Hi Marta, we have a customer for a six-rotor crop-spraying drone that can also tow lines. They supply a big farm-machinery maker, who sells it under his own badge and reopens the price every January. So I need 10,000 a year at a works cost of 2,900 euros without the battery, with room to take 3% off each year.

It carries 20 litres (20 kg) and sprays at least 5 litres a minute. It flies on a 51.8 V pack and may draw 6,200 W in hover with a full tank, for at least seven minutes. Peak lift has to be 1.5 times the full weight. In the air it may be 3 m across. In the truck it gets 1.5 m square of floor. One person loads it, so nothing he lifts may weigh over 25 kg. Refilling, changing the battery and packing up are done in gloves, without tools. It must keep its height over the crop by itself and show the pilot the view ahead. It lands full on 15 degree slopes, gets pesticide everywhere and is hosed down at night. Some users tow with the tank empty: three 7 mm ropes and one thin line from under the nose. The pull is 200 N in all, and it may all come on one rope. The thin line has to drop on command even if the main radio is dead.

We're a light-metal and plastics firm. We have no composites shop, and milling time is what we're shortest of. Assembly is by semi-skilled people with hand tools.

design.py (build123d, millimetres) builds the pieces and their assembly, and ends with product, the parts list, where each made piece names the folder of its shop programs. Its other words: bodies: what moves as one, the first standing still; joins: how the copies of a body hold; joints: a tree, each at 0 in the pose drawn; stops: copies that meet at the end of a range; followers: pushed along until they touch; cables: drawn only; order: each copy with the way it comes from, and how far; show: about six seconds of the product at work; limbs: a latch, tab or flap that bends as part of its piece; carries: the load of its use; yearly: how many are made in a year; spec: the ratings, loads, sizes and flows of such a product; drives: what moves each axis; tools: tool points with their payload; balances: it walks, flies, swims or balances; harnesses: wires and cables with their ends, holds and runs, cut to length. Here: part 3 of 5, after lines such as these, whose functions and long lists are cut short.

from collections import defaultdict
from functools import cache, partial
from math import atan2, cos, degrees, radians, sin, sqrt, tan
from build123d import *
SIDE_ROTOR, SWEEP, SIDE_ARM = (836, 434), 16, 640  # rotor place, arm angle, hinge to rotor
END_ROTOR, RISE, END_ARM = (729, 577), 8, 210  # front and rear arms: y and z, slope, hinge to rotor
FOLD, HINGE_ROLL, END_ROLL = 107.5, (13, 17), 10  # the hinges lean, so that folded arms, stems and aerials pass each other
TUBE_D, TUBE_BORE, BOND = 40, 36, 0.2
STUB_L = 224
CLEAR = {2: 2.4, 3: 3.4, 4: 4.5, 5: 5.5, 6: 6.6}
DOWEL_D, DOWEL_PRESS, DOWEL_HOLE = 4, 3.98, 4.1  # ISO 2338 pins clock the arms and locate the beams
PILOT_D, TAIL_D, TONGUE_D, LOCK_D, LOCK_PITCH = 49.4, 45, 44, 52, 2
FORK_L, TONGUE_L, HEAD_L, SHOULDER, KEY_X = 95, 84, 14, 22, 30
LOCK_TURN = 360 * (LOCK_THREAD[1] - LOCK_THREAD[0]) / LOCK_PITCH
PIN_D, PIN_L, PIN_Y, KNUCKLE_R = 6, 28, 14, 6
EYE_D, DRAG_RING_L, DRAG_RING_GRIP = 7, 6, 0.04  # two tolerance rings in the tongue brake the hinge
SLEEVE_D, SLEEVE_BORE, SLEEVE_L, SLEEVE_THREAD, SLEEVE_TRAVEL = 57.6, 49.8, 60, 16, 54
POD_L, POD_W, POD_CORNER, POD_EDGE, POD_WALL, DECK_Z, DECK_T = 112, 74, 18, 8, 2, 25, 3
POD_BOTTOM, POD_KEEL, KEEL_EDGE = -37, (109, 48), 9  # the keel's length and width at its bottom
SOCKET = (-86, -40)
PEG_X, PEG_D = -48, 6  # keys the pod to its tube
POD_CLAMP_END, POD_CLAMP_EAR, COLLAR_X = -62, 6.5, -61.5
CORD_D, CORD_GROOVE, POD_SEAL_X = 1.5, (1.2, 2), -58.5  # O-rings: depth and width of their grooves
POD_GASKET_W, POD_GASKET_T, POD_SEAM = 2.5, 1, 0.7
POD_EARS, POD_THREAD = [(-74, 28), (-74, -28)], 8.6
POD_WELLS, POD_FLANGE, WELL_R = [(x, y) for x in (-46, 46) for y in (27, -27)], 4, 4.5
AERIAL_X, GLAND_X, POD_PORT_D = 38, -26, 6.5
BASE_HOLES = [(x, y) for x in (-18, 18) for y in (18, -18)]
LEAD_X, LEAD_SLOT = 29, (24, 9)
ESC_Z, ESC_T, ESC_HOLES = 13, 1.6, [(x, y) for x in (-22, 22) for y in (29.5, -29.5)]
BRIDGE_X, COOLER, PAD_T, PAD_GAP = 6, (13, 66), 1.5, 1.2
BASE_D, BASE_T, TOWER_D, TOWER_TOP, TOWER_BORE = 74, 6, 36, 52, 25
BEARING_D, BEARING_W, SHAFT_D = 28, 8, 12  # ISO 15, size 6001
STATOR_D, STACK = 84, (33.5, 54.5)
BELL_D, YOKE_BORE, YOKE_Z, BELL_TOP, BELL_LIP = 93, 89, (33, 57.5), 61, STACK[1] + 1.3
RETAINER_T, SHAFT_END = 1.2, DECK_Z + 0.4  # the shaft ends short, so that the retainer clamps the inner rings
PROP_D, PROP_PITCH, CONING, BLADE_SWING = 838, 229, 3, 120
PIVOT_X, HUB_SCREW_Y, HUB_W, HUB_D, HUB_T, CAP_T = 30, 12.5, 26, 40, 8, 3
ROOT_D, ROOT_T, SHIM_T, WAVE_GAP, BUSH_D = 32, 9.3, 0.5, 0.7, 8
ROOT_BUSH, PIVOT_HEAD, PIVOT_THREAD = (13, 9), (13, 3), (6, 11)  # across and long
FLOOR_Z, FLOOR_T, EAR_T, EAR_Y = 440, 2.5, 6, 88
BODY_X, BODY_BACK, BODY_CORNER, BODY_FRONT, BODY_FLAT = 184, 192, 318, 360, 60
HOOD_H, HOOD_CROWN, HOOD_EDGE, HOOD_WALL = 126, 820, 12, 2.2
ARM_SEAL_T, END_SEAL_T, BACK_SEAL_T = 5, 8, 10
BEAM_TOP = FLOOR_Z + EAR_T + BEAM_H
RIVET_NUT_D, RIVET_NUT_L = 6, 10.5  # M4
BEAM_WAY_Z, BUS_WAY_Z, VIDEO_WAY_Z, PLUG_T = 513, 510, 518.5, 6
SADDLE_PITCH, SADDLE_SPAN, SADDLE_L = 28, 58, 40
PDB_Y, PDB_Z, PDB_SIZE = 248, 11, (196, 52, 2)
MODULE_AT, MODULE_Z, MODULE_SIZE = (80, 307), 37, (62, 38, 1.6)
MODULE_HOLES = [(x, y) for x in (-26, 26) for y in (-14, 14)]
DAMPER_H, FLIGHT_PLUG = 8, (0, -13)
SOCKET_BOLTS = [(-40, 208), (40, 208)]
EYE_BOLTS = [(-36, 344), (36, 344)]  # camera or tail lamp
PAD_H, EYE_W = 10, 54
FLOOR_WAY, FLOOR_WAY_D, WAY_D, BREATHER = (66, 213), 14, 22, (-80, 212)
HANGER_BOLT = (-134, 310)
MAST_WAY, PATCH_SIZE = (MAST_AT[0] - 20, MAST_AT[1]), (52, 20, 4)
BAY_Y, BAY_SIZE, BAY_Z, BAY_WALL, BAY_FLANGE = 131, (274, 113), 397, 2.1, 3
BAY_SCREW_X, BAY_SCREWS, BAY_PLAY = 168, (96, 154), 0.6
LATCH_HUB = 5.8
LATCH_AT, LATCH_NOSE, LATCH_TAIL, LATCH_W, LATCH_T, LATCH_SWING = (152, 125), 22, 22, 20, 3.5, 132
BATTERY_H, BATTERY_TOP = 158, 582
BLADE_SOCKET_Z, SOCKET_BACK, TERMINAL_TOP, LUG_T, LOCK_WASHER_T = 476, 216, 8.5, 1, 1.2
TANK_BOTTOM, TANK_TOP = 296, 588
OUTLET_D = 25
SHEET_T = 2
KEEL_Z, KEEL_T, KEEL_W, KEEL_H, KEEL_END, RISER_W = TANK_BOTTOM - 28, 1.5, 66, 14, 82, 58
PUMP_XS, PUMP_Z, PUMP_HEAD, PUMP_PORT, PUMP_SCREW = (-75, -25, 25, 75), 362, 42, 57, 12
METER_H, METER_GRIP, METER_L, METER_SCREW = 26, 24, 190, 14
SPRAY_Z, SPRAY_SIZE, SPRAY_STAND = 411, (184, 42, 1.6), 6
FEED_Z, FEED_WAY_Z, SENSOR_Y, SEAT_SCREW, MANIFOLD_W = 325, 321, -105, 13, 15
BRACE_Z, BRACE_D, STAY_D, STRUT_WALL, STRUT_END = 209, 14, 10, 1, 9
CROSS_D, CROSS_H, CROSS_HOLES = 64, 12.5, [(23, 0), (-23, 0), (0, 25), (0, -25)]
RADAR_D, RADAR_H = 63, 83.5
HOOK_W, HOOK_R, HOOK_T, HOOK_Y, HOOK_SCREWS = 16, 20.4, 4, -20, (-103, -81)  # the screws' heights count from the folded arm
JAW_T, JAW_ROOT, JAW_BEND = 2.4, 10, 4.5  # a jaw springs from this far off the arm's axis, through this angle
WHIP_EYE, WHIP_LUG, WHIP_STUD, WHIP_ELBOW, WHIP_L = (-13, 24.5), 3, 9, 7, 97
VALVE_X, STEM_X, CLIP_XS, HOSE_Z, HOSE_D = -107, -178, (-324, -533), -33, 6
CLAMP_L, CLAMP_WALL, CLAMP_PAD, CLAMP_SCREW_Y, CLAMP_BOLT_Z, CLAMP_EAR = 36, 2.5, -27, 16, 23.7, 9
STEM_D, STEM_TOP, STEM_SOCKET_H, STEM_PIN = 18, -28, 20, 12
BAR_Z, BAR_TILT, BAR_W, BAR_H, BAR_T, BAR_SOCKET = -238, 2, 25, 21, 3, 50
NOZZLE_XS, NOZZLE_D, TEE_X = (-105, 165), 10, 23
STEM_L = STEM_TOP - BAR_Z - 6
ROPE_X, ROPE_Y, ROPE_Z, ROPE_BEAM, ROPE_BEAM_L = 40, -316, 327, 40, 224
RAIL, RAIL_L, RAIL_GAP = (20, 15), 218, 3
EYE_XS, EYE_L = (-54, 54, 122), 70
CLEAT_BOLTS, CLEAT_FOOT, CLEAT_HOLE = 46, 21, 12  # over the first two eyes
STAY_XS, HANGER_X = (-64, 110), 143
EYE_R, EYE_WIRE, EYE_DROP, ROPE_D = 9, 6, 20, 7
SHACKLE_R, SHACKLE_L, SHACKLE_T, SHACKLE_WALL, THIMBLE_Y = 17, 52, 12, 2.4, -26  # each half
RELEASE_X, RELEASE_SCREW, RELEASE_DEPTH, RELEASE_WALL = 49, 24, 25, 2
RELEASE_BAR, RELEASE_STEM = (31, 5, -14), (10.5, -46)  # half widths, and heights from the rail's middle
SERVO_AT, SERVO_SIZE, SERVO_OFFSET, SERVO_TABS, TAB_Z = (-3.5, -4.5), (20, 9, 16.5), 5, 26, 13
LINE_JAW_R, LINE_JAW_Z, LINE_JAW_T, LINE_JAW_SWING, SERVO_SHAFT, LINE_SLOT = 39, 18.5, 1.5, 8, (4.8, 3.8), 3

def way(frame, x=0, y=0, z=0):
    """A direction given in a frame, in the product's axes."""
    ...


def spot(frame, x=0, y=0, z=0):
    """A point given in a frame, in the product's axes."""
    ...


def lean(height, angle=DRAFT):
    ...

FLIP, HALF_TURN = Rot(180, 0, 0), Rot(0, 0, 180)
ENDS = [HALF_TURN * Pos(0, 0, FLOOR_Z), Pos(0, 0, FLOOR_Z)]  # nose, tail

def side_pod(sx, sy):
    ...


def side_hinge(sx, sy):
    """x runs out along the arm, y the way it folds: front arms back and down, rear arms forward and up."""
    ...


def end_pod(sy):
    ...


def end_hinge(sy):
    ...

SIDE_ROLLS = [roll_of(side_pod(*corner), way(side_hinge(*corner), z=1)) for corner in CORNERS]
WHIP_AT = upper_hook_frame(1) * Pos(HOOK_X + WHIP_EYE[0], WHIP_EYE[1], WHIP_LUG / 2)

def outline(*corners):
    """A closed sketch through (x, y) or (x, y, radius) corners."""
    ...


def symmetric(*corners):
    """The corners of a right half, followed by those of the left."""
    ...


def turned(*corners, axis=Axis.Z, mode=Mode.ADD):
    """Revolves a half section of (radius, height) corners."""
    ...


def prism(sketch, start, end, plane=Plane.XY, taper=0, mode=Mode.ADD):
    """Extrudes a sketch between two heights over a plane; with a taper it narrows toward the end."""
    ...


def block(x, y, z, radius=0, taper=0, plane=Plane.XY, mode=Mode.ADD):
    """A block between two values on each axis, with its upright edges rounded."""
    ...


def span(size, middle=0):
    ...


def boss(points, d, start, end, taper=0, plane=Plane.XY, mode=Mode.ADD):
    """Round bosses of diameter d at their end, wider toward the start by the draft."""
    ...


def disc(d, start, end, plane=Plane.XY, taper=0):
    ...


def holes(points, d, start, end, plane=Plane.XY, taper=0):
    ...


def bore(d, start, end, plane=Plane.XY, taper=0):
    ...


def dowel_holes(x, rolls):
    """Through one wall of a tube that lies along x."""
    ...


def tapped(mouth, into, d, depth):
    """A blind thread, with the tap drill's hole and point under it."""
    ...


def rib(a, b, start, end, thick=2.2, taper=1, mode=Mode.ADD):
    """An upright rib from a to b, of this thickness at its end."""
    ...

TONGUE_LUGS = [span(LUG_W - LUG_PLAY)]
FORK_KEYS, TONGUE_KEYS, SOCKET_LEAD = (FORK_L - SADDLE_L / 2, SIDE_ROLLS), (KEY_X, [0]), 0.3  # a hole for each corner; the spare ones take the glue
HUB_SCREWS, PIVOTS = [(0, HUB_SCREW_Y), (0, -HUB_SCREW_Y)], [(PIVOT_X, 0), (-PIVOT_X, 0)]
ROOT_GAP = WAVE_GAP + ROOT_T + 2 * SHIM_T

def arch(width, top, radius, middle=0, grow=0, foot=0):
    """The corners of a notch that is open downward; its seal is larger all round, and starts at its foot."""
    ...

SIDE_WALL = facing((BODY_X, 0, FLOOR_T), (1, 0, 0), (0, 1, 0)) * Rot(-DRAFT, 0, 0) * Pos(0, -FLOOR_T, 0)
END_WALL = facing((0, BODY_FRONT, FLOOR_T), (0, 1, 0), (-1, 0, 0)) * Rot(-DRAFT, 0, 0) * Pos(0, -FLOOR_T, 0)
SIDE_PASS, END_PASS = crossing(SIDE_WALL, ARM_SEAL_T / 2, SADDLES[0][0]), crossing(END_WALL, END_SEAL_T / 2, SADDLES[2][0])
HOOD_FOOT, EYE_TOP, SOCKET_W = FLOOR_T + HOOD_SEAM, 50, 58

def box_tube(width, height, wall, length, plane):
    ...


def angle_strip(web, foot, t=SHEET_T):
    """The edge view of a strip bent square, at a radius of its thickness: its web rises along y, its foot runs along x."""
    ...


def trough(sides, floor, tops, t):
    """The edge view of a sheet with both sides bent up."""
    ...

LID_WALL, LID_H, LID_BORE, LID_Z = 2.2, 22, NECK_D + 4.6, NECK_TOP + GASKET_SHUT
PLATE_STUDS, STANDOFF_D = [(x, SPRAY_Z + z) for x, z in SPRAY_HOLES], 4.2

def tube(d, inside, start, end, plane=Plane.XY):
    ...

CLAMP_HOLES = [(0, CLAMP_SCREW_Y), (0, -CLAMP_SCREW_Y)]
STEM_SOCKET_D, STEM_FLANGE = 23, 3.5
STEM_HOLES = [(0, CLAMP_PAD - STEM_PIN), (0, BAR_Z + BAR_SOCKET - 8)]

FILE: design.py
def make_stem():
    """Its lower end lies inside the T bar's socket, and stays open to drain."""
    with BuildPart() as stem:
        add(tube(STEM_D, STEM_D - 2 * STRUT_WALL, STEM_TOP - STEM_L, STEM_TOP))
        holes(STEM_HOLES, CLEAR[3], *span(2 * STEM_D), Plane.XZ)
    return stem.part


BAR_STEM = Plane(Rot(0, BAR_TILT, 0))


def t_bar_moulding():
    inner, outer = NOZZLE_XS
    with BuildPart() as bar:
        side, edge = BAR_W / 2 - 0.5, BAR_T - BAR_H
        prism(outline(*symmetric((side, 1), (side - 0.3, edge), (side - 2.1, edge), (side - 2.4, 0, BAR_T / 2))), inner, outer, Plane.YZ)
        prism(outline((inner + 12, 1.5), (inner + 42, edge - 1), (outer - 42, edge - 1), (outer - 12, 1.5)), -BAR_W, BAR_W, Plane.XZ,
              mode=Mode.INTERSECT)
        block((inner - 11, outer + 11), span(BAR_W), (0, BAR_T), 10, 3)
        with BuildPart():
            disc(STEM_SOCKET_D, -2, BAR_SOCKET, BAR_STEM, 1)
            split(bisect_by=Plane.XY)
        bore(STEM_D - 1.2, -1, BAR_SOCKET, BAR_STEM, 0.6)
        holes([(x, 0) for x in NOZZLE_XS], NOZZLE_D + 0.3, BAR_T, 0, taper=3)
        holes([(TEE_X, 0)], CLEAR[6], BAR_T, 0, taper=3)
    return bar.part


def make_t_bar():
    with BuildPart() as bar:
        add(t_bar_moulding())
        bore(STEM_D + BOND, -1, BAR_SOCKET + 1, BAR_STEM)
        holes([(0, STEM_HOLES[1][1] - BAR_Z)], CLEAR[3], *span(2 * STEM_D), Plane(BAR_STEM.location * Plane.XZ.location))
    return bar.part


CLIP_W, CLIP_T, CLIP_BORE, CLIP_MOUTH = 6, 1.6, TUBE_D - 1.5, 60  # the bore as moulded, and the mouth in degrees


def make_hose_clip():
    """Springs onto the arm from below."""
    with BuildPart() as clip:
        disc(CLIP_BORE + 2 * CLIP_T, *span(CLIP_W))
        block(span(4), (HOSE_Z, -TUBE_D / 2), span(CLIP_W))
        boss([(0, HOSE_Z)], HOSE_D + 5, *span(CLIP_W))
        bore(CLIP_BORE, *span(CLIP_W))
        lip = lean(TUBE_D, CLIP_MOUTH / 2)
        prism(outline((0, 0), (lip, TUBE_D), (-lip, TUBE_D)), *span(CLIP_W), mode=Mode.SUBTRACT)
        holes([(0, HOSE_Z)], HOSE_D, *span(CLIP_W))
    return clip.part


# ---------------------------------------------------------------- Rope beam
ROPE_WALL, CRUSH_HOLE = 1.5, BUSH_D + BOND / 2  # each crush sleeve goes in through one wall, is bonded there, and stands on the other
EYE_HOLES = [(x - ROPE_X, 0) for x in EYE_XS]
STAY_HOLES = [(x - ROPE_X, 0) for x in (*STAY_XS, HANGER_X)]
RELEASE_HOLES = [(x - ROPE_X, 0) for x in span(2 * RELEASE_SCREW, RELEASE_X)]


def make_rope_beam():
    with BuildPart() as beam:
        box_tube(ROPE_BEAM, ROPE_BEAM, ROPE_WALL, ROPE_BEAM_L, Plane.YZ)
        holes(EYE_HOLES, CLEAR[6], *span(ROPE_BEAM))
        holes(STAY_HOLES, CLEAR[5], *span(ROPE_BEAM), Plane.XZ)
        holes(EYE_HOLES, CRUSH_HOLE, -ROPE_BEAM, 0)
        holes(STAY_HOLES, CRUSH_HOLE, -ROPE_BEAM, 0, Plane.XZ)
    return beam.part


def make_rope_rail():
    with BuildPart() as rail:
        box_tube(*RAIL, ROPE_WALL, RAIL_L, Plane.YZ)
        holes(EYE_HOLES, CLEAR[6], *span(RAIL[1]))
        holes(EYE_HOLES, CRUSH_HOLE, -RAIL[1], 0)
        holes(RELEASE_HOLES, RIVET_NUT_D, 0, RAIL[0], Plane.XZ)
    return rail.part


HANGER_EYE = HANGER_X + HANGER_BOLT[0], FLOOR_Z - ROPE_Z
HANGER = [(-8, 0), (8, 0), (8, 10), (HANGER_EYE[0] + 8, HANGER_EYE[1] + 10), (HANGER_EYE[0] - 7, HANGER_EYE[1] + 10), (-8, 10)]
HANGER_Y, HANGER_FOOT = HANGER_BOLT[1] + ROPE_Y + ROPE_BEAM / 2 + SHEET_T, 24


def make_hanger():
    with BuildPart() as hanger:
        prism(angle_strip(130, HANGER_FOOT), -40, 40, Plane.YZ)
        prism(outline(*HANGER), -HANGER_FOOT, 0, Plane.XZ, mode=Mode.INTERSECT)
        holes([(0, HANGER_Y)], CLEAR[4], 0, SHEET_T)
        holes([HANGER_EYE], CLEAR[5], -SHEET_T, 0, Plane.XZ)
    return hanger.part


CLEAT_H = FLOOR_Z - ROPE_Z - ROPE_BEAM / 2
CLEAT = [(CLEAT_BOLTS / 2 + 7, 0), (CLEAT_BOLTS / 2 + 7, 10), (ROPE_BEAM / 2 - 1, CLEAT_H - 10), (ROPE_BEAM / 2 - 1, CLEAT_H)]


def make_beam_cleat():
    """Stands edge-on between nose and rope beam, and takes the ropes' drag"""
    with BuildPart() as cleat:
        prism(trough((0, CLEAT_H), 0, [CLEAT_FOOT] * 2, SHEET_T), *span(2 * CLEAT_BOLTS), Plane.YZ)
        prism(outline(*symmetric(*CLEAT)), 0, CLEAT_FOOT, mode=Mode.INTERSECT)
        holes([(x, CLEAT_HOLE) for x in span(CLEAT_BOLTS)], CLEAR[4], -SHEET_T, 0, Plane.XZ)
        holes([(0, CLEAT_HOLE)], CLEAR[6], -CLEAT_H, SHEET_T - CLEAT_H, Plane.XZ)
    return cleat.part


SHACKLE_BOLTS = [(0, 0), (0, THIMBLE_Y)]


def shackle_body(inset=0):
    r, throat = SHACKLE_R - inset, 7.5
    with BuildSketch() as plan:
        add(outline(*symmetric((throat - 0.7 * inset, inset - SHACKLE_L, 6 - inset), (r, THIMBLE_Y - 2, 25 - inset), (r, r, r - 1))))
    with BuildPart() as body:
        prism(plan.sketch, 0, SHACKLE_T - inset, taper=1)
        fillet(body.faces().sort_by(Axis.Z)[-1].edges(), 4 - inset)
    return body.part


def shackle_ways():
    """The fork's mouth, and the rope's throat."""
    with BuildPart() as ways:
        prism(outline((3, 0), (5, SHACKLE_T - 3.6, 2), (2 * SHACKLE_R, SHACKLE_T - 3.6), (2 * SHACKLE_R + 2, 0)), -50, 50, Plane.YZ)
        disc(ROPE_D + 0.4, SHACKLE_L - 6, 2 * SHACKLE_L, Plane.XZ)
    return ways.part


def make_rope_shackle():
    """Two of these halves close round an eye bolt and the rope's spliced loop, with a post through each."""
    with BuildPart() as half:
        add(shackle_body())
        add(shackle_body(SHACKLE_WALL), mode=Mode.SUBTRACT)
        add(shackle_ways(), mode=Mode.SUBTRACT)
        rib((-EYE_R - 2, 0), (EYE_R + 2, 0), SHACKLE_T - 1.5, EYE_WIRE / 2, 2)
        boss(SHACKLE_BOLTS, 2 * EYE_R - EYE_WIRE - 0.1, SHACKLE_T - 1, 0, 1)
        floor = half.faces().filter_by(Axis.Z).filter_by_position(Axis.Z, SHACKLE_T - 3, SHACKLE_T - 1)[0]
        fillet([edge for foot in floor.inner_wires() for edge in foot.edges()], 1)
        holes(SHACKLE_BOLTS, CLEAR[4], 0, SHACKLE_T, taper=0.6)
    return half.part


SERVO_SCREWS = [(x, SERVO_AT[1]) for x in span(SERVO_TABS, SERVO_AT[0] + SERVO_OFFSET)]
RELEASE_SCREWS, SERVO_LEAD = [(x, 0) for x in span(2 * RELEASE_SCREW)], (-7.5, 2.5)


def release_body(inset=0):
    (bar, top, under), (stem, end) = RELEASE_BAR, RELEASE_STEM
    with BuildSketch() as plan:
        add(outline(*symmetric((stem, end, 4), (stem, under, 3), (bar - 2, under, 5), (bar, top, 4))))
        if inset:
            offset(amount=-inset)
    with BuildPart() as body:
        prism(plan.sketch, 0, RELEASE_DEPTH - inset, taper=0.6)
        fillet(body.faces().sort_by(Axis.Z)[-1].edges(), 3 - inset)
    return body.part


def release_ways():
    """Slots for the line's loop and the servo's lead."""
    with BuildPart() as ways:
        prism(outline(*arch(LINE_SLOT, RELEASE_DEPTH - RELEASE_WALL - 1.2, 1, SERVO_AT[0])), -RELEASE_STEM[1] - 4, 100, Plane.XZ)
        prism(outline(*arch(5, SERVO_LEAD[1] + 2.5, 2, SERVO_LEAD[0])), RELEASE_BAR[0] - 5, 100, Plane.YZ)
    return ways.part


def release_moulding():
    (bar, top, under), (stem, end), wall, post = RELEASE_BAR, RELEASE_STEM, RELEASE_WALL, 4.5
    with BuildPart() as room:
        prism(outline(*symmetric((stem - wall, end + wall, 2), (stem - wall, under + wall, 5), (bar - 2 * wall, under + wall, 3),
                                 (bar - wall - 1, -post, 2), (RELEASE_SCREW - post, -post, 4), (RELEASE_SCREW - post, top - wall, 2))),
              0, RELEASE_DEPTH - wall, taper=0.6)
        fillet(room.faces().sort_by(Axis.Z)[-1].edges(), 1)
    with BuildPart() as case:
        add(release_body())
        add(room.part, mode=Mode.SUBTRACT)
        add(release_ways(), mode=Mode.SUBTRACT)
        boss(SERVO_SCREWS, 4.2, RELEASE_DEPTH - 1, TAB_Z, 0.6)
        holes(RELEASE_SCREWS, CLEAR[4], 0, RELEASE_DEPTH, taper=0.6)
    return case.part


def make_release_case():
    with BuildPart() as case:
        add(release_moulding())
        for at in SERVO_SCREWS:
            tapped((*at, TAB_Z), (0, 0, 1), 2, 7)
    return case.part


def shaft_section(play=0):
    """The servo's output, with two flats."""
    with BuildSketch() as section:
        Circle((SERVO_SHAFT[0] - play) / 2)
        Rectangle(SERVO_SHAFT[1] - play, SERVO_SHAFT[0], mode=Mode.INTERSECT)
    return section.sketch


LINE_JAW = [(-5, 5, 4), (-5, -4, 3), (2, -14, 6), (2, 3 - LINE_JAW_R, 0.8), (-3.5, 3 - LINE_JAW_R, 1), (-3.5, -LINE_JAW_R, 1),
            (5.5, -LINE_JAW_R, 2), (5.5, 5, 4)]


def make_release_jaw():
    """Its finger crosses the case's slot through the line's loop, right under the shaft, so that the pull doesn't turn it"""
    with BuildPart() as part:
        prism(outline(*LINE_JAW), 0, LINE_JAW_T)
        prism(shaft_section(), 0, LINE_JAW_T, mode=Mode.SUBTRACT)
    return part.part


# ---------------------------------------------------------------- Standard parts
def hexagon(flats, start, end, mode=Mode.ADD):
    with BuildSketch() as sketch:
        RegularPolygon(flats / 2, 6, major_radius=False)
    prism(sketch.sketch, start, end, mode=mode)


def make_cap_screw(d, length):
    head, key = {2: (3.8, 1.5), 3: (5.5, 2.5), 4: (7, 3), 5: (8.5, 4)}[d]
    with BuildPart() as screw:
        turned((0, -length), (d / 2, -length), (d / 2, 0), (head / 2, 0), (head / 2, d), (0, d))
        hexagon(key, 0.45 * d, d, Mode.SUBTRACT)
    return screw.part


def make_button_screw(d, length):
    with BuildPart() as screw:
        turned((0, -length), (d / 2, -length), (d / 2, 0), (0.95 * d, 0), (0.87 * d, 0.22 * d), (0.4 * d, 0.55 * d), (0, 0.55 * d))
        hexagon(0.6 * d, 0.2 * d, d, Mode.SUBTRACT)
    return screw.part


def make_rivet_nut():  # drawn without the bulge that setting raises
    with BuildPart() as nut:
        turned((2, -RIVET_NUT_L), (RIVET_NUT_D / 2, -RIVET_NUT_L), (RIVET_NUT_D / 2, 0), (2.3, 0), (2.3, -4), (2, -4))
    return nut.part


def make_nut(d, flats, height, collar=0):
    with BuildPart() as nut:
        hexagon(flats, 0, height)
        if collar:
            disc(0.8 * flats, height, collar, taper=15)
        bore(d, 0, height + collar)
    return nut.part


def make_pin(d, length):
    with BuildPart() as pin:
        disc(d, 0, length)
        chamfer(pin.edges().filter_by(GeomType.CIRCLE), d / 10)
    return pin.part


def make_drag_ring():  # drawn without its waves
    return tube(EYE_D + 0.02, PIN_D - DRAG_RING_GRIP, 0, DRAG_RING_L)


def make_o_ring(inside):
    with BuildPart() as ring:
        Torus((inside + CORD_D) / 2, CORD_D / 2)
    return ring.part


def make_bearing_inner_ring():
    return tube(17.1, SHAFT_D, 0, BEARING_W)


def make_bearing_outer_ring():
    return tube(BEARING_D, 17.2, 0, BEARING_W)


def make_retainer():
    return tube(15, 5.3, 0, RETAINER_T)

def make_pivot_screw():
    """Its shoulder sits in the hub's reamed hole, carries the blade, and sets the plate's height."""
    (head, high), (d, length), top = PIVOT_HEAD, PIVOT_THREAD, HUB_T + ROOT_GAP
    with BuildPart() as screw:
        turned((0, 0), (head / 2, 0), (head / 2, high), (BUSH_D / 2 - 0.01, high), (BUSH_D / 2 - 0.01, top), (d / 2, top), (d / 2, top + length),
               (0, top + length))
        hexagon(4, 0, high, Mode.SUBTRACT)
    return screw.part


def make_pivot_bush():
    return tube(ROOT_BUSH[0], BUSH_D + 0.05, *span(ROOT_BUSH[1]))


def make_lock_washer():
    return tube(11, 5.3, 0, LOCK_WASHER_T)


def make_blade_washer():
    return tube(24, BUSH_D + 0.1, 0, SHIM_T)


def make_wave_washer():
    return tube(16, 8.4, 0, 0.5)


def make_bearing_spacer():
    return tube(16, SHAFT_D + 0.2, DECK_Z + BEARING_W, TOWER_TOP - BEARING_W)


LATCH_POST = BAY_FLANGE + LATCH_HUB + SHIM_T + WAVE_GAP


def make_latch_bush(stand):
    return tube(BUSH_D, 4.2, 0, LATCH_POST + stand)


def make_latch_shim():
    return tube(16, BUSH_D + 0.1, 0, SHIM_T)


def make_latch_washer():
    return tube(16, 4.3, 0, RETAINER_T)


def make_rail_spacer():
    return tube(12, 6.4, 0, RAIL_GAP)


def make_beam_sleeve():
    return tube(BUSH_D, 6.2, -ROPE_BEAM / 2, ROPE_BEAM / 2 - ROPE_WALL)


def make_rail_sleeve():
    return tube(BUSH_D, 6.2, -RAIL[1] / 2, RAIL[1] / 2 - ROPE_WALL)


def make_standoff():
    return tube(STANDOFF_D, 3, 0, SHEET_T + SPRAY_STAND)


# ---------------------------------------------------------------- Bought units
ARM_TUBE_L = {arm: arm - HEAD_L + SOCKET[1] for arm in (SIDE_ARM, END_ARM)}


def make_stub_tube():
    with BuildPart() as stub:
        add(tube(TUBE_D, TUBE_BORE, 0, STUB_L, Plane.YZ))
        dowel_holes(FORK_KEYS[0] - HEAD_L, SIDE_ROLLS[:1])
        dowel_holes(STUB_L - SADDLE_L / 2, [-END_ROLL])
    return stub.part


def make_arm_tube(length, rolls):
    """The tongue's pin takes one of the holes at its root, by the arm's corner of the frame."""
    with BuildPart() as spar:
        add(tube(TUBE_D, TUBE_BORE, 0, length, Plane.YZ))
        holes([(length + PEG_X - SOCKET[1], 0)], PEG_D + 0.2, 0, TUBE_D)
        dowel_holes(KEY_X - HEAD_L, rolls)
    return spar.part


def make_stator():
    """24 wound teeth"""
    with BuildPart() as stator:
        with BuildSketch(Plane.XY.offset(STACK[0])):
            Circle(STATOR_D / 2)
            with PolarLocations(STATOR_D / 2 - 7, 24, 7.5):
                Rectangle(16, 2.4, mode=Mode.SUBTRACT)
            Circle(TOWER_D / 2, mode=Mode.SUBTRACT)
        extrude(amount=STACK[1] - STACK[0])
        with BuildSketch(Plane.XY.offset(STACK[0] - 2)):
            with PolarLocations(STATOR_D / 2 - 8.5, 24):
                RectangleRounded(12, 6.2, 1.5)
        extrude(amount=STACK[1] - STACK[0] + 4)
    return stator.part


def make_magnet_ring():
    """A steel yoke with 28 magnets."""
    with BuildPart() as ring:
        with BuildSketch(Plane.XY.offset(STACK[0])):
            with PolarLocations((STATOR_D + YOKE_BORE) / 4 + 0.5, 28):
                Rectangle(2.7, 7.6)
        extrude(amount=STACK[1] - STACK[0])
        add(tube(BELL_D, YOKE_BORE, *YOKE_Z))
    return ring.part


CONTACT_XS, CONTACT_Y = (14, -14), 172.5
SIGNAL_PINS, SIGNAL_PIN = [(x, CONTACT_Y + y) for x in span(4) for y in span(8)], (1.5, 8)


def contact_blades(middles, play=0, mode=Mode.ADD):
    """The socket's blades, or their slots in the pack, whose sprung jaws are drawn as plain walls"""
    for x in (middle + step for middle in middles for step in (-6, 0, 6)):
        block(span(1.6, x), span(15 + play, CONTACT_Y), (BLADE_SOCKET_Z, BLADE_SOCKET_Z + 12 + play), mode=mode)


def make_socket_contact():
    with BuildPart() as contact:
        block(span(13.6), span(15, CONTACT_Y), (BLADE_SOCKET_Z - 2, BLADE_SOCKET_Z))
        contact_blades([0])
    return contact.part


def make_signal_contact():
    """Four short pins, which meet after the blades: the pack's bus, and the loop that lets it switch on"""
    with BuildPart() as contact:
        block(span(8), span(15, CONTACT_Y), (BLADE_SOCKET_Z - 2, BLADE_SOCKET_Z))
        boss(SIGNAL_PINS, SIGNAL_PIN[0], BLADE_SOCKET_Z, BLADE_SOCKET_Z + SIGNAL_PIN[1])
    return contact.part


def make_battery():
    foot = BAY_Z + BAY_WALL
    width, depth = (size - 2 * (BAY_WALL + BAY_PLAY - lean(BATTERY_H, 1)) for size in BAY_SIZE)
    with BuildPart() as pack:
        block(span(width), span(depth, BAY_Y), (foot + BATTERY_H, foot), 11, 1)
        fillet(pack.faces().filter_by(Axis.Z).edges(), 5)
        prism(outline(*symmetric((84, foot + BATTERY_H - 1), (66, BATTERY_TOP, 12))), *span(24, -BAY_Y), Plane.XZ)
        prism(outline(*symmetric((66, foot + BATTERY_H), (55, BATTERY_TOP - 9, 6))), *span(24, -BAY_Y), Plane.XZ, mode=Mode.SUBTRACT)
        boss([(-108, BAY_Y)], 14, foot + BATTERY_H, foot + BATTERY_H + 1.5)  # power button
        for x in range(-105, 106, 30):
            block(span(14, x), (BAY_Y - depth, BAY_Y - depth / 2 + 3.5), (foot + 20, foot + BATTERY_H - 14), mode=Mode.SUBTRACT)
        block(span(62), (158, BODY_BACK), (foot, BLADE_SOCKET_Z + 2), mode=Mode.SUBTRACT)
        slot = Pos(LATCH_AT[1], BEAM_TOP + BAY_FLANGE) * outline(*symmetric((6, -0.1), (22, -1.5), (22, LATCH_T + 1)))
        for sx in (1, -1):
            prism(slot, sx * (LATCH_AT[0] - LATCH_NOSE - 2), sx * width, Plane.YZ, mode=Mode.SUBTRACT)
        holes(SIGNAL_PINS, SIGNAL_PIN[0], BLADE_SOCKET_Z, BLADE_SOCKET_Z + SIGNAL_PIN[1] + 1)
        contact_blades(CONTACT_XS, 1, Mode.SUBTRACT)
    return pack.part


def make_battery_socket():
    foot = FLOOR_Z + PAD_H
    with BuildPart() as socket:
        block(span(SOCKET_W), (160, SOCKET_BACK), (foot, BLADE_SOCKET_Z), 3)
        block(span(92), span(12, SOCKET_BOLTS[0][1]), (foot, foot + 4), 3)
        holes(SOCKET_BOLTS, CLEAR[4], foot, foot + 4)
        for x in (*CONTACT_XS, 0):
            block(span(13.6 if x else 8, x), span(15, CONTACT_Y), (BLADE_SOCKET_Z - 2, BLADE_SOCKET_Z), mode=Mode.SUBTRACT)
    return socket.part


def eye_unit(windows):
    """A sealed case that fills the hood's notch under an end arm"""
    with BuildPart() as unit:
        block(span(EYE_W), (330, BODY_FRONT - 2), (HOOD_FOOT, EYE_TOP), 2)
        block(span(84), span(12, EYE_BOLTS[0][1]), (PAD_H, PAD_H + 4), 3)
        holes(EYE_BOLTS, CLEAR[4], PAD_H, PAD_H + 4)
        for x, d in windows:
            boss([(x, 28)], d, 2 - BODY_FRONT, -BODY_FRONT - 1, 10, Plane.XZ)
    return unit.part


def make_camera():
    return eye_unit([(0, 17), (17, 9), (-17, 9)])


def make_tail_lamp():
    return eye_unit([(11, 16), (-11, 16)])


RADIO_H = 18


def make_radio():
    with BuildPart() as radio:
        block(span(MODULE_SIZE[0]), span(MODULE_SIZE[1]), (0, 2), 3)
        block(span(44), span(MODULE_SIZE[1]), (2, RADIO_H), 2)
        holes(MODULE_HOLES, CLEAR[3], 0, 2)
    return radio.part


def make_power_terminal():
    with BuildPart() as terminal:
        block(span(10), span(10), (PDB_SIZE[2], TERMINAL_TOP))
        bore(5, PDB_SIZE[2], TERMINAL_TOP)
    return terminal.part


def make_damper():
    with BuildPart() as damper:
        disc(6.5, 0, DAMPER_H)
        disc(3, -6, 0)
        bore(3, 2, DAMPER_H)
    return damper.part


def make_satellite_antenna():
    with BuildPart() as antenna:
        turned((0, -13), (6, -13), (6, 0), (21, 0), (20, 6, 2), (15.5, 8), (15, 29, 3), (0, 29))
    return antenna.part


def rod_antenna(d, length, stud, stud_l):
    with BuildPart() as antenna:
        turned((0, -stud_l), (stud / 2, -stud_l), (stud / 2, 0), (d / 2 + 1.5, 0), (d / 2 + 1.5, 5), (d / 2 + 0.4, 9), (d / 2, length, d / 3),
               (0, length))
    return antenna.part


def make_link_antenna():
    return rod_antenna(6.5, 84, 6, 7)


def make_whip_antenna():
    """Its elbow sets the rod upright."""
    upright = Plane(WHIP_AT).to_local_coords(WHIP_AT.position + (0, 0, 1))
    with BuildPart() as antenna:
        turned((0, -WHIP_STUD), (2, -WHIP_STUD), (2, 0), (4.3, 0), (4.3, WHIP_ELBOW + 5, 1), (0, WHIP_ELBOW + 5))
        turned((0, 0), (3.4, 0), (3, WHIP_L, 2), (0, WHIP_L), axis=Axis((0, 0, WHIP_ELBOW), upright))
    return antenna.part


def make_patch_antenna():
    with BuildPart() as antenna:
        block(span(PATCH_SIZE[0]), span(PATCH_SIZE[1]), (0, PATCH_SIZE[2]), 4)
        fillet(antenna.faces().sort_by(Axis.Z)[-1].edges(), 1.2)
    return antenna.part


def make_lead_grommet():
    with BuildPart() as plug:
        turned((1.5, -1.5), (4.5, -1.5), (4.5, 0), (POD_PORT_D / 2, 0), (POD_PORT_D / 2, POD_WALL), (4, POD_WALL), (2.8, 4), (1.5, 4))
    return plug.part


def panel_grommet(d, wall, cable=0):
    """Snaps into a hole of a wall; without a cable it is blind."""
    r = d / 2
    with BuildPart() as plug:
        turned((cable / 2, -1.5), (r + 1.5, -1.5), (r + 1.5, 0), (r + 0.2, 0), (r + 0.2, wall), (r + 0.8, wall), (r - 0.5, wall + 1.5),
               (cable / 2, wall + 1.5))
    return plug.part


def make_port_plug():
    return panel_grommet(POD_PORT_D, POD_WALL)


def make_mast_grommet():
    return panel_grommet(POD_PORT_D, HOOD_WALL, 2)


def make_floor_plug():
    return panel_grommet(FLOOR_WAY_D, FLOOR_T)


def make_floor_grommet():
    return panel_grommet(FLOOR_WAY_D, FLOOR_T, 5)


def make_breather():
    with BuildPart() as patch:
        disc(10, 0, 0.3)
    return patch.part


def make_way_grommet():
    r = WAY_D / 2
    with BuildPart() as plug:
        turned((r - 2, -1.5), (r + 1.5, -1.5), (r + 1.5, 0), (r + 0.3, 0), (r + 0.3, 4.5), (r - 2, 4.5))
    return plug.part


def make_vent_valve():
    with BuildPart() as valve:
        turned((0, -1.6), (6.5, -0.4), (6.5, 0), (1, 0), (1, LID_WALL), (1.4, LID_WALL), (0.6, LID_WALL + 2), (0, LID_WALL + 2))
    return valve.part


def make_radome():
    with BuildPart() as radome:
        turned((0, 0), (RADAR_D / 2, 0), (RADAR_D / 2 - 2, -RADAR_H, 4), (0, -RADAR_H))
        turned((0, 0), (2, 0), (2, -4), (4.03, -4), (4.03, -20), (27, -20), (27, 3 - RADAR_H), (0, 3 - RADAR_H), mode=Mode.SUBTRACT)
        holes(CROSS_HOLES, 4, -12, 0)
    return radome.part


def make_radar_antenna():
    with BuildPart() as antenna:
        disc(8, -24, -4.1)
        block(span(48), span(8), (3.1 - RADAR_H, -22))
    return antenna.part


PUMP_L, PUMP_MOTOR = 71, (38, 43)


def make_pump():
    with BuildPart() as pump:
        disc(PUMP_MOTOR[0], 0, PUMP_MOTOR[1])
        block(span(PUMP_HEAD), span(PUMP_HEAD), (PUMP_MOTOR[1], PUMP_L), 3)
        boss([(0, PUMP_PORT)], 8, *span(PUMP_HEAD + 18), plane=Plane.XZ)
        holes([(0, PUMP_PORT)], 5, *span(PUMP_HEAD + 18), Plane.XZ)
        turned((0, 0), (2.53, 0), (2.53, 8), (13, 8), (13, 32), (2.53, 32), (2.53, 42), (8, 42), (8, 50), (0, 50), mode=Mode.SUBTRACT)
        holes([(PUMP_SCREW, 0), (-PUMP_SCREW, 0)], 3, 0, 7)
        for side in (1, -1):
            holes([(METER_SCREW, PUMP_PORT)], 3, side * PUMP_HEAD / 2, side * (PUMP_HEAD / 2 - 8), Plane.XZ)
    return pump.part


def make_pump_rotor():
    with BuildPart() as rotor:
        disc(25, 8.1, 31.9)
        disc(5, 1, 43)
        boss([(1.2, 0)], 12, 42.1, 49)
    return rotor.part


METER_PORT_Z, METER_PORT_Y, METER_BORE = 13, 30, 4
METER_GALLERY_Y = 7  # on the outlets' side of the screws
METER_LEAD = (0.7, 20)  # length and angle of the lead-in of its seats, into which the pumps' heads shut 8 x 1.5 O-rings


def make_flow_meter():
    """Each of its two channels gathers the flow of two pumps, and leads it to the spray arm of one side"""
    with BuildPart() as meter:
        block(span(METER_L), span(28), (0, METER_H), 3)
        for sx in (1, -1):
            x, z = sx * (METER_L / 2 - 6), METER_PORT_Z
            block(span(12, x), (0, METER_PORT_Y + 6), (6, METER_H), 2)
            holes([(METER_GALLERY_Y, z)], METER_BORE + 1, sx * 20, x + sx * 3, Plane.YZ)
            holes([(x, z)], METER_BORE, -METER_GALLERY_Y, -METER_PORT_Y, Plane.XZ)
            holes([(x, METER_PORT_Y)], METER_BORE + 2, z - 3, z + 3)
            holes([(METER_PORT_Y, z)], METER_BORE, x + sx, sx * METER_L / 2, Plane.YZ)
        holes([(x, METER_PORT_Z) for x in PUMP_XS], METER_BORE, -METER_GALLERY_Y, 0, Plane.XZ)
        holes([(x, 0) for x in PUMP_XS], 8.1, 0, METER_PORT_Z + 3)
        for depth, taper in ((CORD_GROOVE[1], 0), METER_LEAD):
            holes([(x, 0) for x in PUMP_XS], 8 + 2 * CORD_GROOVE[0], 0, depth, taper=taper)
        holes([(x + METER_SCREW, 0) for x in PUMP_XS], CLEAR[3], 0, METER_H)
        holes([(x + METER_SCREW, 0) for x in PUMP_XS], 6.5, METER_GRIP, METER_H)
    return meter.part


SEAT_H, SEAT_PORT = 22, (-26, 7.5)


def make_tank_seat():
    with BuildPart() as seat:
        disc(38, 0, SEAT_H)
        boss([(0, SEAT_PORT[1])], 13, 0, -SEAT_PORT[0], plane=Plane.XZ)
        turned((0, 3), (8.1, 3), (8.1, SEAT_H - 3), (12, SEAT_H), (0, SEAT_H), mode=Mode.SUBTRACT)
        holes([(0, SEAT_PORT[1])], 7, 0, -SEAT_PORT[0], Plane.XZ)
        holes([(SEAT_SCREW, 0), (-SEAT_SCREW, 0)], 4, 0, 10)
    return seat.part


def make_tank_valve():
    with BuildPart() as valve:
        turned((5, -15), (7, -15), (8.05, -14), (8.05, -3), (18, -3), (18, 0), (OUTLET_D / 2, 0), (OUTLET_D / 2, 4), (11, 30), (0, 30), (0, 28),
               (5, 28))
        for turn in (0, 90):
            block(span(30), span(3), (4, 26), plane=Plane(Rot(0, 0, turn)), mode=Mode.SUBTRACT)
    return valve.part


def make_level_sensor():
    with BuildPart() as sensor:
        block(span(16), span(30), (0, TANK_BOTTOM - KEEL_Z - KEEL_T - 4), 4)
        holes([(0, 10), (0, -10)], 4, 0, 10)
    return sensor.part


VALVE_PORT, VALVE_LEAD = (-24, 12, -17), (18, 0, -13)


def make_spray_valve():
    with BuildPart() as valve:
        block(span(34), span(41), (-24, 0), 4)
        boss([VALVE_LEAD[1:]], 14, 0, VALVE_LEAD[0], plane=Plane.YZ)
        boss([(y * VALVE_PORT[1], VALVE_PORT[2]) for y in (1, -1)], 11, VALVE_PORT[0], 0, plane=Plane.YZ)
        holes(CLAMP_HOLES, CLEAR[4], -4, 0)
        holes(CLAMP_HOLES, 7.6, -24, -4)
    return valve.part


NOZZLE_PORT, TEE_H, TEE_PORTS = (22, 0, 9.5), 42, [(12, 0, 12), (-9, 19, 12)]


def make_nozzle_body():
    with BuildPart() as body:
        hexagon(16, 0, 5)
        turned((0, -10), (NOZZLE_D / 2, -10), (NOZZLE_D / 2, 1), (6.5, 1), (6.5, 14.5, 3), (0, 14.5))
        boss([NOZZLE_PORT[1:]], 8.5, 0, NOZZLE_PORT[0], plane=Plane.YZ)
        holes([NOZZLE_PORT[1:]], 3.5, 0, NOZZLE_PORT[0], Plane.YZ)
        bore(4, -10, 11.5)
    return body.part


def make_nozzle_cap():
    with BuildPart() as cap:
        turned((NOZZLE_D / 2, 0), (10, 0), (10, -7), (4.5, -10), (4.5, -12), (9, -13), (8, -17), (0.6, -17), (2, -8), (NOZZLE_D / 2, -8))
        block(span(1), span(20), (-17, -16), mode=Mode.SUBTRACT)
    return cap.part


def make_hose_tee():
    with BuildPart() as tee:
        disc(13, 0, TEE_H)
        disc(6, -BAR_T - 5, 0)
        boss([TEE_PORTS[0][1:]], 9, 0, TEE_PORTS[0][0], plane=Plane.YZ)
        block(span(9), (0, TEE_PORTS[1][1] + 5), span(10, TEE_PORTS[1][2]), 2)
        boss([TEE_PORTS[1][1:]], 9, TEE_PORTS[1][0], 0, plane=Plane.YZ)
    return tee.part


HOLDER_H = 10


def make_hose_holder():
    with BuildPart() as holder:
        block(span(20), span(20), (0, 2), 2)
        block(span(8), span(10), (2, HOLDER_H + 5))
        holes([(0, HOLDER_H)], HOSE_D, *span(8), Plane.YZ)
    return holder.part


def make_eye_bolt():
    with BuildPart() as eye:
        with Locations((0, 0, -EYE_DROP)):
            Torus(EYE_R, EYE_WIRE / 2, rotation=(90, 0, 0))
        turned((0, EYE_R - EYE_DROP), (4, EYE_R - EYE_DROP), (8, -3), (8, 0), (3, 0), (3, EYE_L), (0, EYE_L))
    return eye.part


def make_servo():
    (length, width, top), middle = SERVO_SIZE, SERVO_AT[0] + SERVO_OFFSET
    with BuildPart() as servo:
        block(span(length, middle), span(width, SERVO_AT[1]), (0.5, top), 1)
        block(span(SERVO_TABS + 5, middle), span(width, SERVO_AT[1]), (TAB_Z - 1.5, TAB_Z), 1)
        holes(SERVO_SCREWS, CLEAR[2], 0, TAB_Z)
        holes([SERVO_AT], SERVO_SHAFT[0] + 0.05, top - 4, top)
        holes([SERVO_AT], 7.2, top - 4, top - 1.5)
    return servo.part


def make_servo_shaft():
    top = LINE_JAW_Z + LINE_JAW_T - 0.1
    with BuildPart() as shaft:
        disc(7, SERVO_SIZE[2] - 3.95, SERVO_SIZE[2] - 1.55)
        disc(SERVO_SHAFT[0], SERVO_SIZE[2] - 2, LINE_JAW_Z)
        prism(shaft_section(0.04), LINE_JAW_Z, top)
        bore(2, top - 6.5, top)
    return shaft.part


RECEIVER_SIZE = (44, 24, 9)


def make_release_receiver():
    with BuildPart() as receiver:
        block(span(RECEIVER_SIZE[0]), span(RECEIVER_SIZE[1]), (0, RECEIVER_SIZE[2]), 3)
        fillet(receiver.faces().sort_by(Axis.Z)[-1].edges(), 1.5)
    return receiver.part


# ---------------------------------------------------------------- Putting it together
UP, DOWN, FORE, AFT = (0, 0, 1), (0, 0, -1), (0, -1, 0), (0, 1, 0)
places, bodies = defaultdict(list), defaultdict(list, frame=[])
groups, joins, joints, stops, drives, limbs, followers, standard = [], [], [], [], [], [], [], {}
SCREW_NORMS = {"Cap": "ISO4762", "Button": "ISO7380"}


class Bench:
    """A sub-assembly: notes the place and the body of each copy, and the step that fits it."""

    def __init__(self, name, body="frame"):
        self.name, self.body, self.steps = name, body, []

    def copy(self, piece, at, body=None):
        places[piece].append(at)
        bodies[body or self.body].append(name := f"{piece}-{len(places[piece])}")
        return name

    def step(self, copies, come, travel):
        self.steps.append({"put": copies, **({"from": tuple(come), "travel": travel} if come else {})})

    def fit(self, piece, at, come=None, travel=60, body=None, join=None):
        self.step([name := self.copy(piece, at, body)], come, travel)
        if join:
            joins.append([name, *join])
        return name

    def mount(self, other, come, travel):
        groups.append({"group": other.name, "steps": other.steps})
        self.step(["@" + other.name], come, travel)

    def screw(self, head, d, length, at, body=None):
        """Screws that end in metal go in with medium thread locker; those of the power terminals have spring washers instead."""
        standard[piece := f"{head} screw M{d}x{length}"] = f"{SCREW_NORMS[head]} M{d}x{length}"
        return self.fit(piece, at, way(at, z=1), length + 2, body)

    def dowel(self, length, at, join, body=None):
        """It goes in against the frame's z axis."""
        standard[piece := f"Dowel {DOWEL_D}x{length}"] = f"ISO2338 {DOWEL_D}x{length}"
        self.fit(piece, at, way(at, z=1), length + 4, body, join)

    def rivet_nut(self, at, wall):
        self.fit("Rivet nut", at, way(at, z=1), RIVET_NUT_L + 2, join=(wall, "crimp"))  # upset from one side

    def nut(self, kind, d, at, travel=14):
        standard[piece := f"{kind} nut M{d}"] = f"{'ISO4035' if kind == 'Thin' else 'ISO10511'} M{d}"
        return self.fit(piece, at, way(at, z=1), travel)

    def bolt(self, d, length, at, grip):
        """A button screw and its lock nut, on both sides of a grip that is centred on the frame."""
        self.screw("Button", d, length, at * Pos(0, 0, grip / 2))
        self.nut("Lock", d, at * FLIP * Pos(0, 0, grip / 2))

    def motor_unit(self, case, rotor, joint, at, come, rated, peak, rpm):
        pair = [self.copy(case, at), self.copy(rotor, at, joint)]
        self.step(pair, come, 90)
        joints.append({"name": joint, "type": "hinge", "on": self.body, "moves": joint, "at": spot(at), "axis": way(at, z=1)})
        drives.append({"joint": joint, "by": pair, "rated": rated, "peak": peak, "speed": 6 * rpm})


ALONG = Plane.YZ.location
# Arms 1 to 6, anticlockwise from the nose: pod, hinge, and the propeller's angle from the arm
ARMS = {1: (end_pod(-1), end_hinge(-1), 122), 2: (side_pod(1, -1), side_hinge(1, -1), 34),
        3: (side_pod(1, 1), side_hinge(1, 1), -56), 4: (end_pod(1), end_hinge(1), -52),
        5: (side_pod(-1, 1), side_hinge(-1, 1), -78), 6: (side_pod(-1, -1), side_hinge(-1, -1), 102)}
SIDE_ARMS, BOOM_ARMS = (2, 3, 5, 6), (3, 5)
TIP_GROMMET_X = SOCKET[0]
STOW_TRAIL = {1: 0, 2: 75, 3: 25, 4: 0, 5: 25, 6: 75}
FOLDS_AFTER = {3: 2, 5: 6}  # a rear arm's stem swings through the place of the open front arm
held = defaultdict(dict)


def hand_of(k):
    return 1 if k % 2 else -1


def stowed(k):
    """Both blades swung back side by side; on a side arm they trail, to clear the body and the other arm's hose."""
    pod, hinge, angle = ARMS[k]
    trail = STOW_TRAIL[k] * round(Vector(way(pod, y=1)).dot(Vector(way(hinge, y=1))))
    return {f"rotor {k}": 90 + trail - angle, f"blade {k}a": 90, f"blade {k}b": -90}


def freed(k):
    """Blades stowed and sleeve run back."""
    return {**stowed(k), f"lock {k}.slide": SLEEVE_TRAVEL}


def clip(k, hook, at, x):
    """The sprung jaw of the hook that holds arm k folded."""
    root, name = x - sqrt((HOOK_R + JAW_T / 2) ** 2 - JAW_ROOT ** 2), f"jaw {k}"
    limbs.append({"name": name, "of": hook, "box": [[root - 0.7 * JAW_T, -1.25 * HOOK_R, -HOOK_W], [x + HOOK_R, -JAW_ROOT, HOOK_W]],
                  "at": spot(at, root, -JAW_ROOT), "axis": way(at, z=-1), "range": [0, JAW_BEND]})
    followers.append({"joint": name, "between": [name, f"Side tube-{SIDE_ARMS.index(k) + 1}"], "toward": -1})


def build_motor(k):
    pod, _, angle = ARMS[k]
    rotor, up, down, spin = pod * Rot(0, 0, angle), way(pod, z=1), way(pod, z=-1), f"rotor {k}"
    cup = Bench(f"bell {k}", spin)
    bell = cup.fit("Bell", rotor)
    shaft = cup.fit("Motor shaft", rotor, up, join=(bell, "press"))
    ring = cup.fit("Magnet ring", rotor, down, join=(bell, "glue"))
    motor = Bench(f"motor {k}", f"arm {k}")
    base = motor.fit("Motor base", pod)
    for z, come in ((DECK_Z, down), (TOWER_TOP - BEARING_W, up)):
        if come == up:
            motor.fit("Bearing spacer", pod, up, 30, spin)
        outer, inner = motor.copy("Bearing outer ring", pod * Pos(0, 0, z)), motor.copy("Bearing inner ring", pod * Pos(0, 0, z), spin)
        motor.step([outer, inner], come, 30)
        joins.extend([[outer, base, "press"], [inner, shaft, "press"]])
    stator = motor.fit("Stator", pod, up, join=(base, "glue"))
    motor.mount(cup, up, 60)
    motor.fit("Retainer", rotor * Pos(0, 0, DECK_Z - RETAINER_T), down, 20, spin)
    motor.screw("Button", 5, 10, rotor * Pos(0, 0, DECK_Z - RETAINER_T) * FLIP, spin)
    joints.append({"name": spin, "type": "hinge", "on": f"arm {k}", "moves": spin, "at": spot(pod, z=TOWER_TOP), "axis": up})
    drives.append({"joint": spin, "by": [stator, ring], "rated": 4, "peak": 6, "speed": 6 * 3900})
    return motor


def build_pod(k):
    pod = ARMS[k][0]
    down, bench = way(pod, z=-1), Bench(f"pod {k}", f"arm {k}")
    seat = bench.fit("Motor seat", pod)
    bench.fit("Phase grommet", pod * Pos(LEAD_X, 0, DECK_Z - DECK_T), down, 30, join=(seat, "press"))
    bench.mount(build_motor(k), way(pod, z=1), 40)
    for at in BASE_HOLES:
        bench.screw("Cap", 4, 8, pod * Pos(*at, DECK_Z - DECK_T) * FLIP)
    bench.fit("Gap pad", pod * Pos(BRIDGE_X, 0, ESC_Z), down, join=(seat, "glue"))
    bench.fit("ESC board", pod * Pos(0, 0, ESC_Z) * FLIP, down)
    for at in ESC_HOLES:
        bench.screw("Cap", 3, 8, pod * Pos(*at, ESC_Z - ESC_T) * FLIP)
    return bench


def build_propeller(k):
    pod, _, angle = ARMS[k]
    hub, up, spin = pod * Rot(0, 0, angle) * Pos(0, 0, BELL_TOP), way(pod, z=1), f"rotor {k}"
    bench = Bench(f"propeller {k}", spin)
    bench.fit("Blade hub", hub)
    for letter, side in (("a", 1), ("b", -1)):
        pivot, name = hub * Rot(0, 0, 90 - 90 * side) * Pos(PIVOT_X, 0, HUB_T), f"blade {k}{letter}"
        bench.fit("Pivot screw", pivot * Pos(0, 0, -HUB_T), way(pod, z=-1), 35)
        bench.fit("Wave washer", pivot * Pos(0, 0, 0.1), up, 30)
        washer = bench.fit("Blade washer", pivot * Pos(0, 0, WAVE_GAP), up, 30)
        root, bushed = pivot * Pos(0, 0, WAVE_GAP + SHIM_T + ROOT_T / 2), Bench(name, name)
        leaf = bushed.fit("Blade CCW" if hand_of(k) > 0 else "Blade CW", root)
        bushed.fit("Pivot bush", root, up, 20, join=(leaf, "glue"))
        bench.mount(bushed, up, 40)
        bench.fit("Blade washer", pivot * Pos(0, 0, ROOT_GAP - SHIM_T), up, 20)
        joints.append({"name": name, "type": "hinge", "on": spin, "moves": name, "at": spot(pivot, z=ROOT_GAP / 2), "axis": up,
                       "range": [-BLADE_SWING, BLADE_SWING], "holds_by": [washer, leaf]})
    top = hub * Pos(0, 0, HUB_T + ROOT_GAP)
    bench.fit("Hub plate", top, up, 30)
    for at in PIVOTS:
        bench.nut("Lock", PIVOT_THREAD[0], top * Pos(*at, CAP_T))
    main.mount(bench, up, 80)
    for at in HUB_SCREWS:
        main.screw("Cap", 4, 30, top * Pos(*at, CAP_T), spin)


def valve_frame(k):
    return ARMS[k][0] * Pos(VALVE_X, 0, CLAMP_PAD)


def bar_frame(k):
    return ARMS[k][0] * Pos(STEM_X, 0, BAR_Z) * Rot(0, -BAR_TILT, 0)


def nozzle_frames(k):
    return [bar_frame(k) * Pos(x, 0, BAR_T) * Rot(0, 0, 180 * (x > 0)) for x in NOZZLE_XS]


def build_boom(k):
    stem, bar, bench = ARMS[k][0] * Pos(STEM_X, 0, 0), bar_frame(k), Bench(f"boom {k}", f"arm {k}")
    bench.fit("T bar", bar)
    bench.fit("Stem", stem, UP)
    bench.bolt(3, 30, stem * Pos(0, 0, STEM_HOLES[1][1]) * Rot(90, 0, 0), STEM_SOCKET_D + 2 * lean(11, 1))
    for at in nozzle_frames(k):
        bench.fit("Nozzle body", at, way(at, z=1), 30)
        bench.fit("Nozzle cap", at * Pos(0, 0, -BAR_T), way(at, z=-1), 30)
    bench.fit("Hose tee", bar * Pos(TEE_X, 0, BAR_T), way(bar, z=1), 15)
    bench.nut("Thin", 6, bar * Pos(TEE_X, 0, 0) * FLIP, 25)
    return bench


def arm_seal_frame(k):
    """The left-hand seals are the right-hand ones turned round."""
    turn = Pos() if k in (3, 6) else Pos(0, 2 * SIDE_PASS[0], 0) * HALF_TURN
    return ENDS[end_of(k)] * turn * SIDE_WALL * Pos(SIDE_PASS[0], 0, -ARM_SEAL_T)

def build_arm(k):
    pod, hinge, _ = ARMS[k]
    out, back, up, down, arm = way(pod, x=1), way(pod, x=-1), way(pod, z=1), way(pod, z=-1), f"arm {k}"
    length, root = SIDE_ARM if k in SIDE_ARMS else END_ARM, hinge * Rot(0, 180, 0)
    bench = Bench(arm, arm)
    fork = bench.fit("Hinge fork", root, body="frame")
    knuckle = Bench(f"tongue {k}", arm)
    tongue = knuckle.fit("Hinge tongue", hinge)
    for side in (Pos(), FLIP):
        eye = hinge * Pos(0, PIN_Y, 0) * side * Pos(0, 0, TONGUE_LUGS[0][1] - DRAG_RING_L)
        ring = knuckle.fit("Drag ring", eye, way(eye, z=1), 25, join=(tongue, "press"))
    bench.mount(knuckle, out, 30)
    pin = bench.fit("Hinge pin", hinge * Pos(0, PIN_Y, -PIN_L / 2), way(hinge, z=1), 40, "frame", (fork, "press"))
    spar = held[k]["spar"] = bench.fit("Side tube" if k in SIDE_ARMS else "End tube", pod * Pos(HEAD_L - length, 0, 0), out, 80,
                                       join=(tongue, "glue"))
    bench.dowel(6, hinge * Pos(KEY_X, 0, TONGUE_D / 2 - 6.2), (tongue, "glue"))
    sleeve = bench.fit("Lock sleeve", hinge, out, length, f"sleeve {k}")
    if k in SIDE_ARMS:
        held[k]["clamped"] = fork
        for x in (STEM_X, VALVE_X) if k in BOOM_ARMS else ():
            bench.fit("Arm clamp", pod * Pos(x, 0, 0), out, -x, join=(spar, "clamp"))
            bench.screw("Cap", 3, 16, pod * Pos(x, -CLAMP_EAR, CLAMP_BOLT_Z) * Rot(90, 0, 0))
        held[k]["clips"] = [bench.fit("Hose clip", pod * Pos(x, 0, 0) * ALONG, down, 45, join=(spar, "clamp"))
                            for x in (CLIP_XS[::-1] if k in BOOM_ARMS else CLIP_XS[1:])]  # the inner one also stops the sleeve
        bench.fit("Arm seal", arm_seal_frame(k), back, 70, "frame", (fork, "press"))
    else:
        plugged, at = Bench(f"stub {k}"), root * Pos(HEAD_L, 0, 0)
        stub = held[k]["clamped"] = plugged.fit("Stub tube", at)
        liner = plugged.fit("Stub plug", at, back, join=(stub, "glue"))
        bench.mount(plugged, back, FORK_L)
        joins.append([stub, fork, "glue"])
        bench.dowel(6, root * Rot(SIDE_ROLLS[0], 0, 0) * Pos(FORK_KEYS[0], 0, TAIL_D / 2 - 6.2), (fork, "glue"), "frame")
        bench.fit("End seal", ENDS[end_of(k)] * END_WALL * Pos(0, 0, -END_SEAL_T), back, 100, "frame", (stub, "press"))
    held[k]["bare"] = bench.fit("Pod O-ring", pod * Pos(POD_SEAL_X, 0, 0) * ALONG, out, 30)
    held[k]["tip"] = bench.fit("Tube grommet", pod * Pos(TIP_GROMMET_X, 0, 0) * ALONG, out, join=(spar, "press"))
    piece, x, seat = ("Root grommet", FORK_L, fork) if k in SIDE_ARMS else ("Stub grommet", HEAD_L + STUB_L, liner)
    held[k]["root"] = bench.fit(piece, root * Pos(x - PLUG_T - 1, 0, 0) * ALONG, back, 20, "frame", (seat, "press"))
    bench.mount(build_pod(k), up, 90)
    bench.fit("Pod clamp", pod, down, 30, join=(spar, "clamp"))
    for at in POD_EARS:
        bench.screw("Cap", 4, 14, pod * Pos(*at, -POD_CLAMP_EAR) * FLIP)
    lower = Bench(f"pod cover {k}", arm)
    cover = lower.fit("Pod cover", pod)
    lower.fit("Pod gasket", pod * Pos(0, 0, -POD_SEAM), up, 10, join=(cover, "glue"))
    lower.fit("Breather", pod * Pos(0, 0, POD_BOTTOM + POD_WALL), up, 40, join=(cover, "glue"))
    held[k]["gland"] = lower.fit("Lead grommet" if k in BOOM_ARMS else "Port plug", pod * Pos(GLAND_X, 0, POD_BOTTOM), down, 15, join=(cover, "snap"))
    if k in BOOM_ARMS:
        held[k]["aerial"] = lower.fit("Link antenna", pod * Pos(AERIAL_X, 0, POD_BOTTOM) * FLIP, down, 20)
        lower.nut("Thin", 6, pod * Pos(AERIAL_X, 0, POD_BOTTOM + POD_WALL), 40)
    else:
        lower.fit("Port plug", pod * Pos(AERIAL_X, 0, POD_BOTTOM), down, 15, join=(cover, "snap"))
    bench.mount(lower, down, 60)
    for at in POD_WELLS:
        bench.screw("Cap", 4, 10, pod * Pos(*at, -POD_FLANGE) * FLIP)
    if k in BOOM_ARMS:
        held[k]["valve"] = bench.fit("Spray valve", valve_frame(k), down, 30)
        for _, y in CLAMP_HOLES:
            bench.screw("Cap", 4, 10, valve_frame(k) * Pos(0, y, -4) * FLIP)
        bench.fit("Stem socket", pod * Pos(STEM_X, 0, CLAMP_PAD), down, 30)
        for _, y in CLAMP_HOLES:
            bench.screw("Cap", 4, 10, pod * Pos(STEM_X, y, CLAMP_PAD - STEM_FLANGE) * FLIP)
        bench.mount(build_boom(k), down, 40)
        bench.bolt(3, 30, pod * Pos(STEM_X, 0, STEM_HOLES[0][1]) * Rot(90, 0, 0), STEM_SOCKET_D + 2 * lean(11, 1))
    # The sleeve rides on the arm, but it turns off the fork's thread before it slides
    barrier, at = (held[k]["clips"][0], CLIP_XS[1] - CLIP_W / 2) if k in SIDE_ARMS else (f"Motor seat-{k}", SOCKET[0])
    run = length + at - SLEEVE_L / 2
    joints.append({"name": f"lock {k}", "type": "turn-slide", "on": arm, "moves": f"sleeve {k}", "at": spot(hinge), "axis": out,
                   "range": {"slide": [0, run], "turn": [0, LOCK_TURN]}})
    stops.extend({"joint": f"lock {k}.slide", "at": at, "between": [sleeve, other]} for at, other in ((0, tongue), (run, barrier)))
    first = {**freed(FOLDS_AFTER[k]), f"fold {FOLDS_AFTER[k]}": FOLD} if k in FOLDS_AFTER else {}
    joints.insert(0, {"name": f"fold {k}", "type": "hinge", "on": "frame", "moves": arm, "at": spot(hinge, y=PIN_Y), "axis": way(hinge, z=1),
                      "range": [0, FOLD], "after": {**first, **freed(k)}, "holds_by": [sleeve, fork] if k in SIDE_ARMS else [ring, pin]})
    stops.extend({"joint": f"fold {k}", "at": at, "between": [tongue, fork]} for at in (0, FOLD))
    return bench
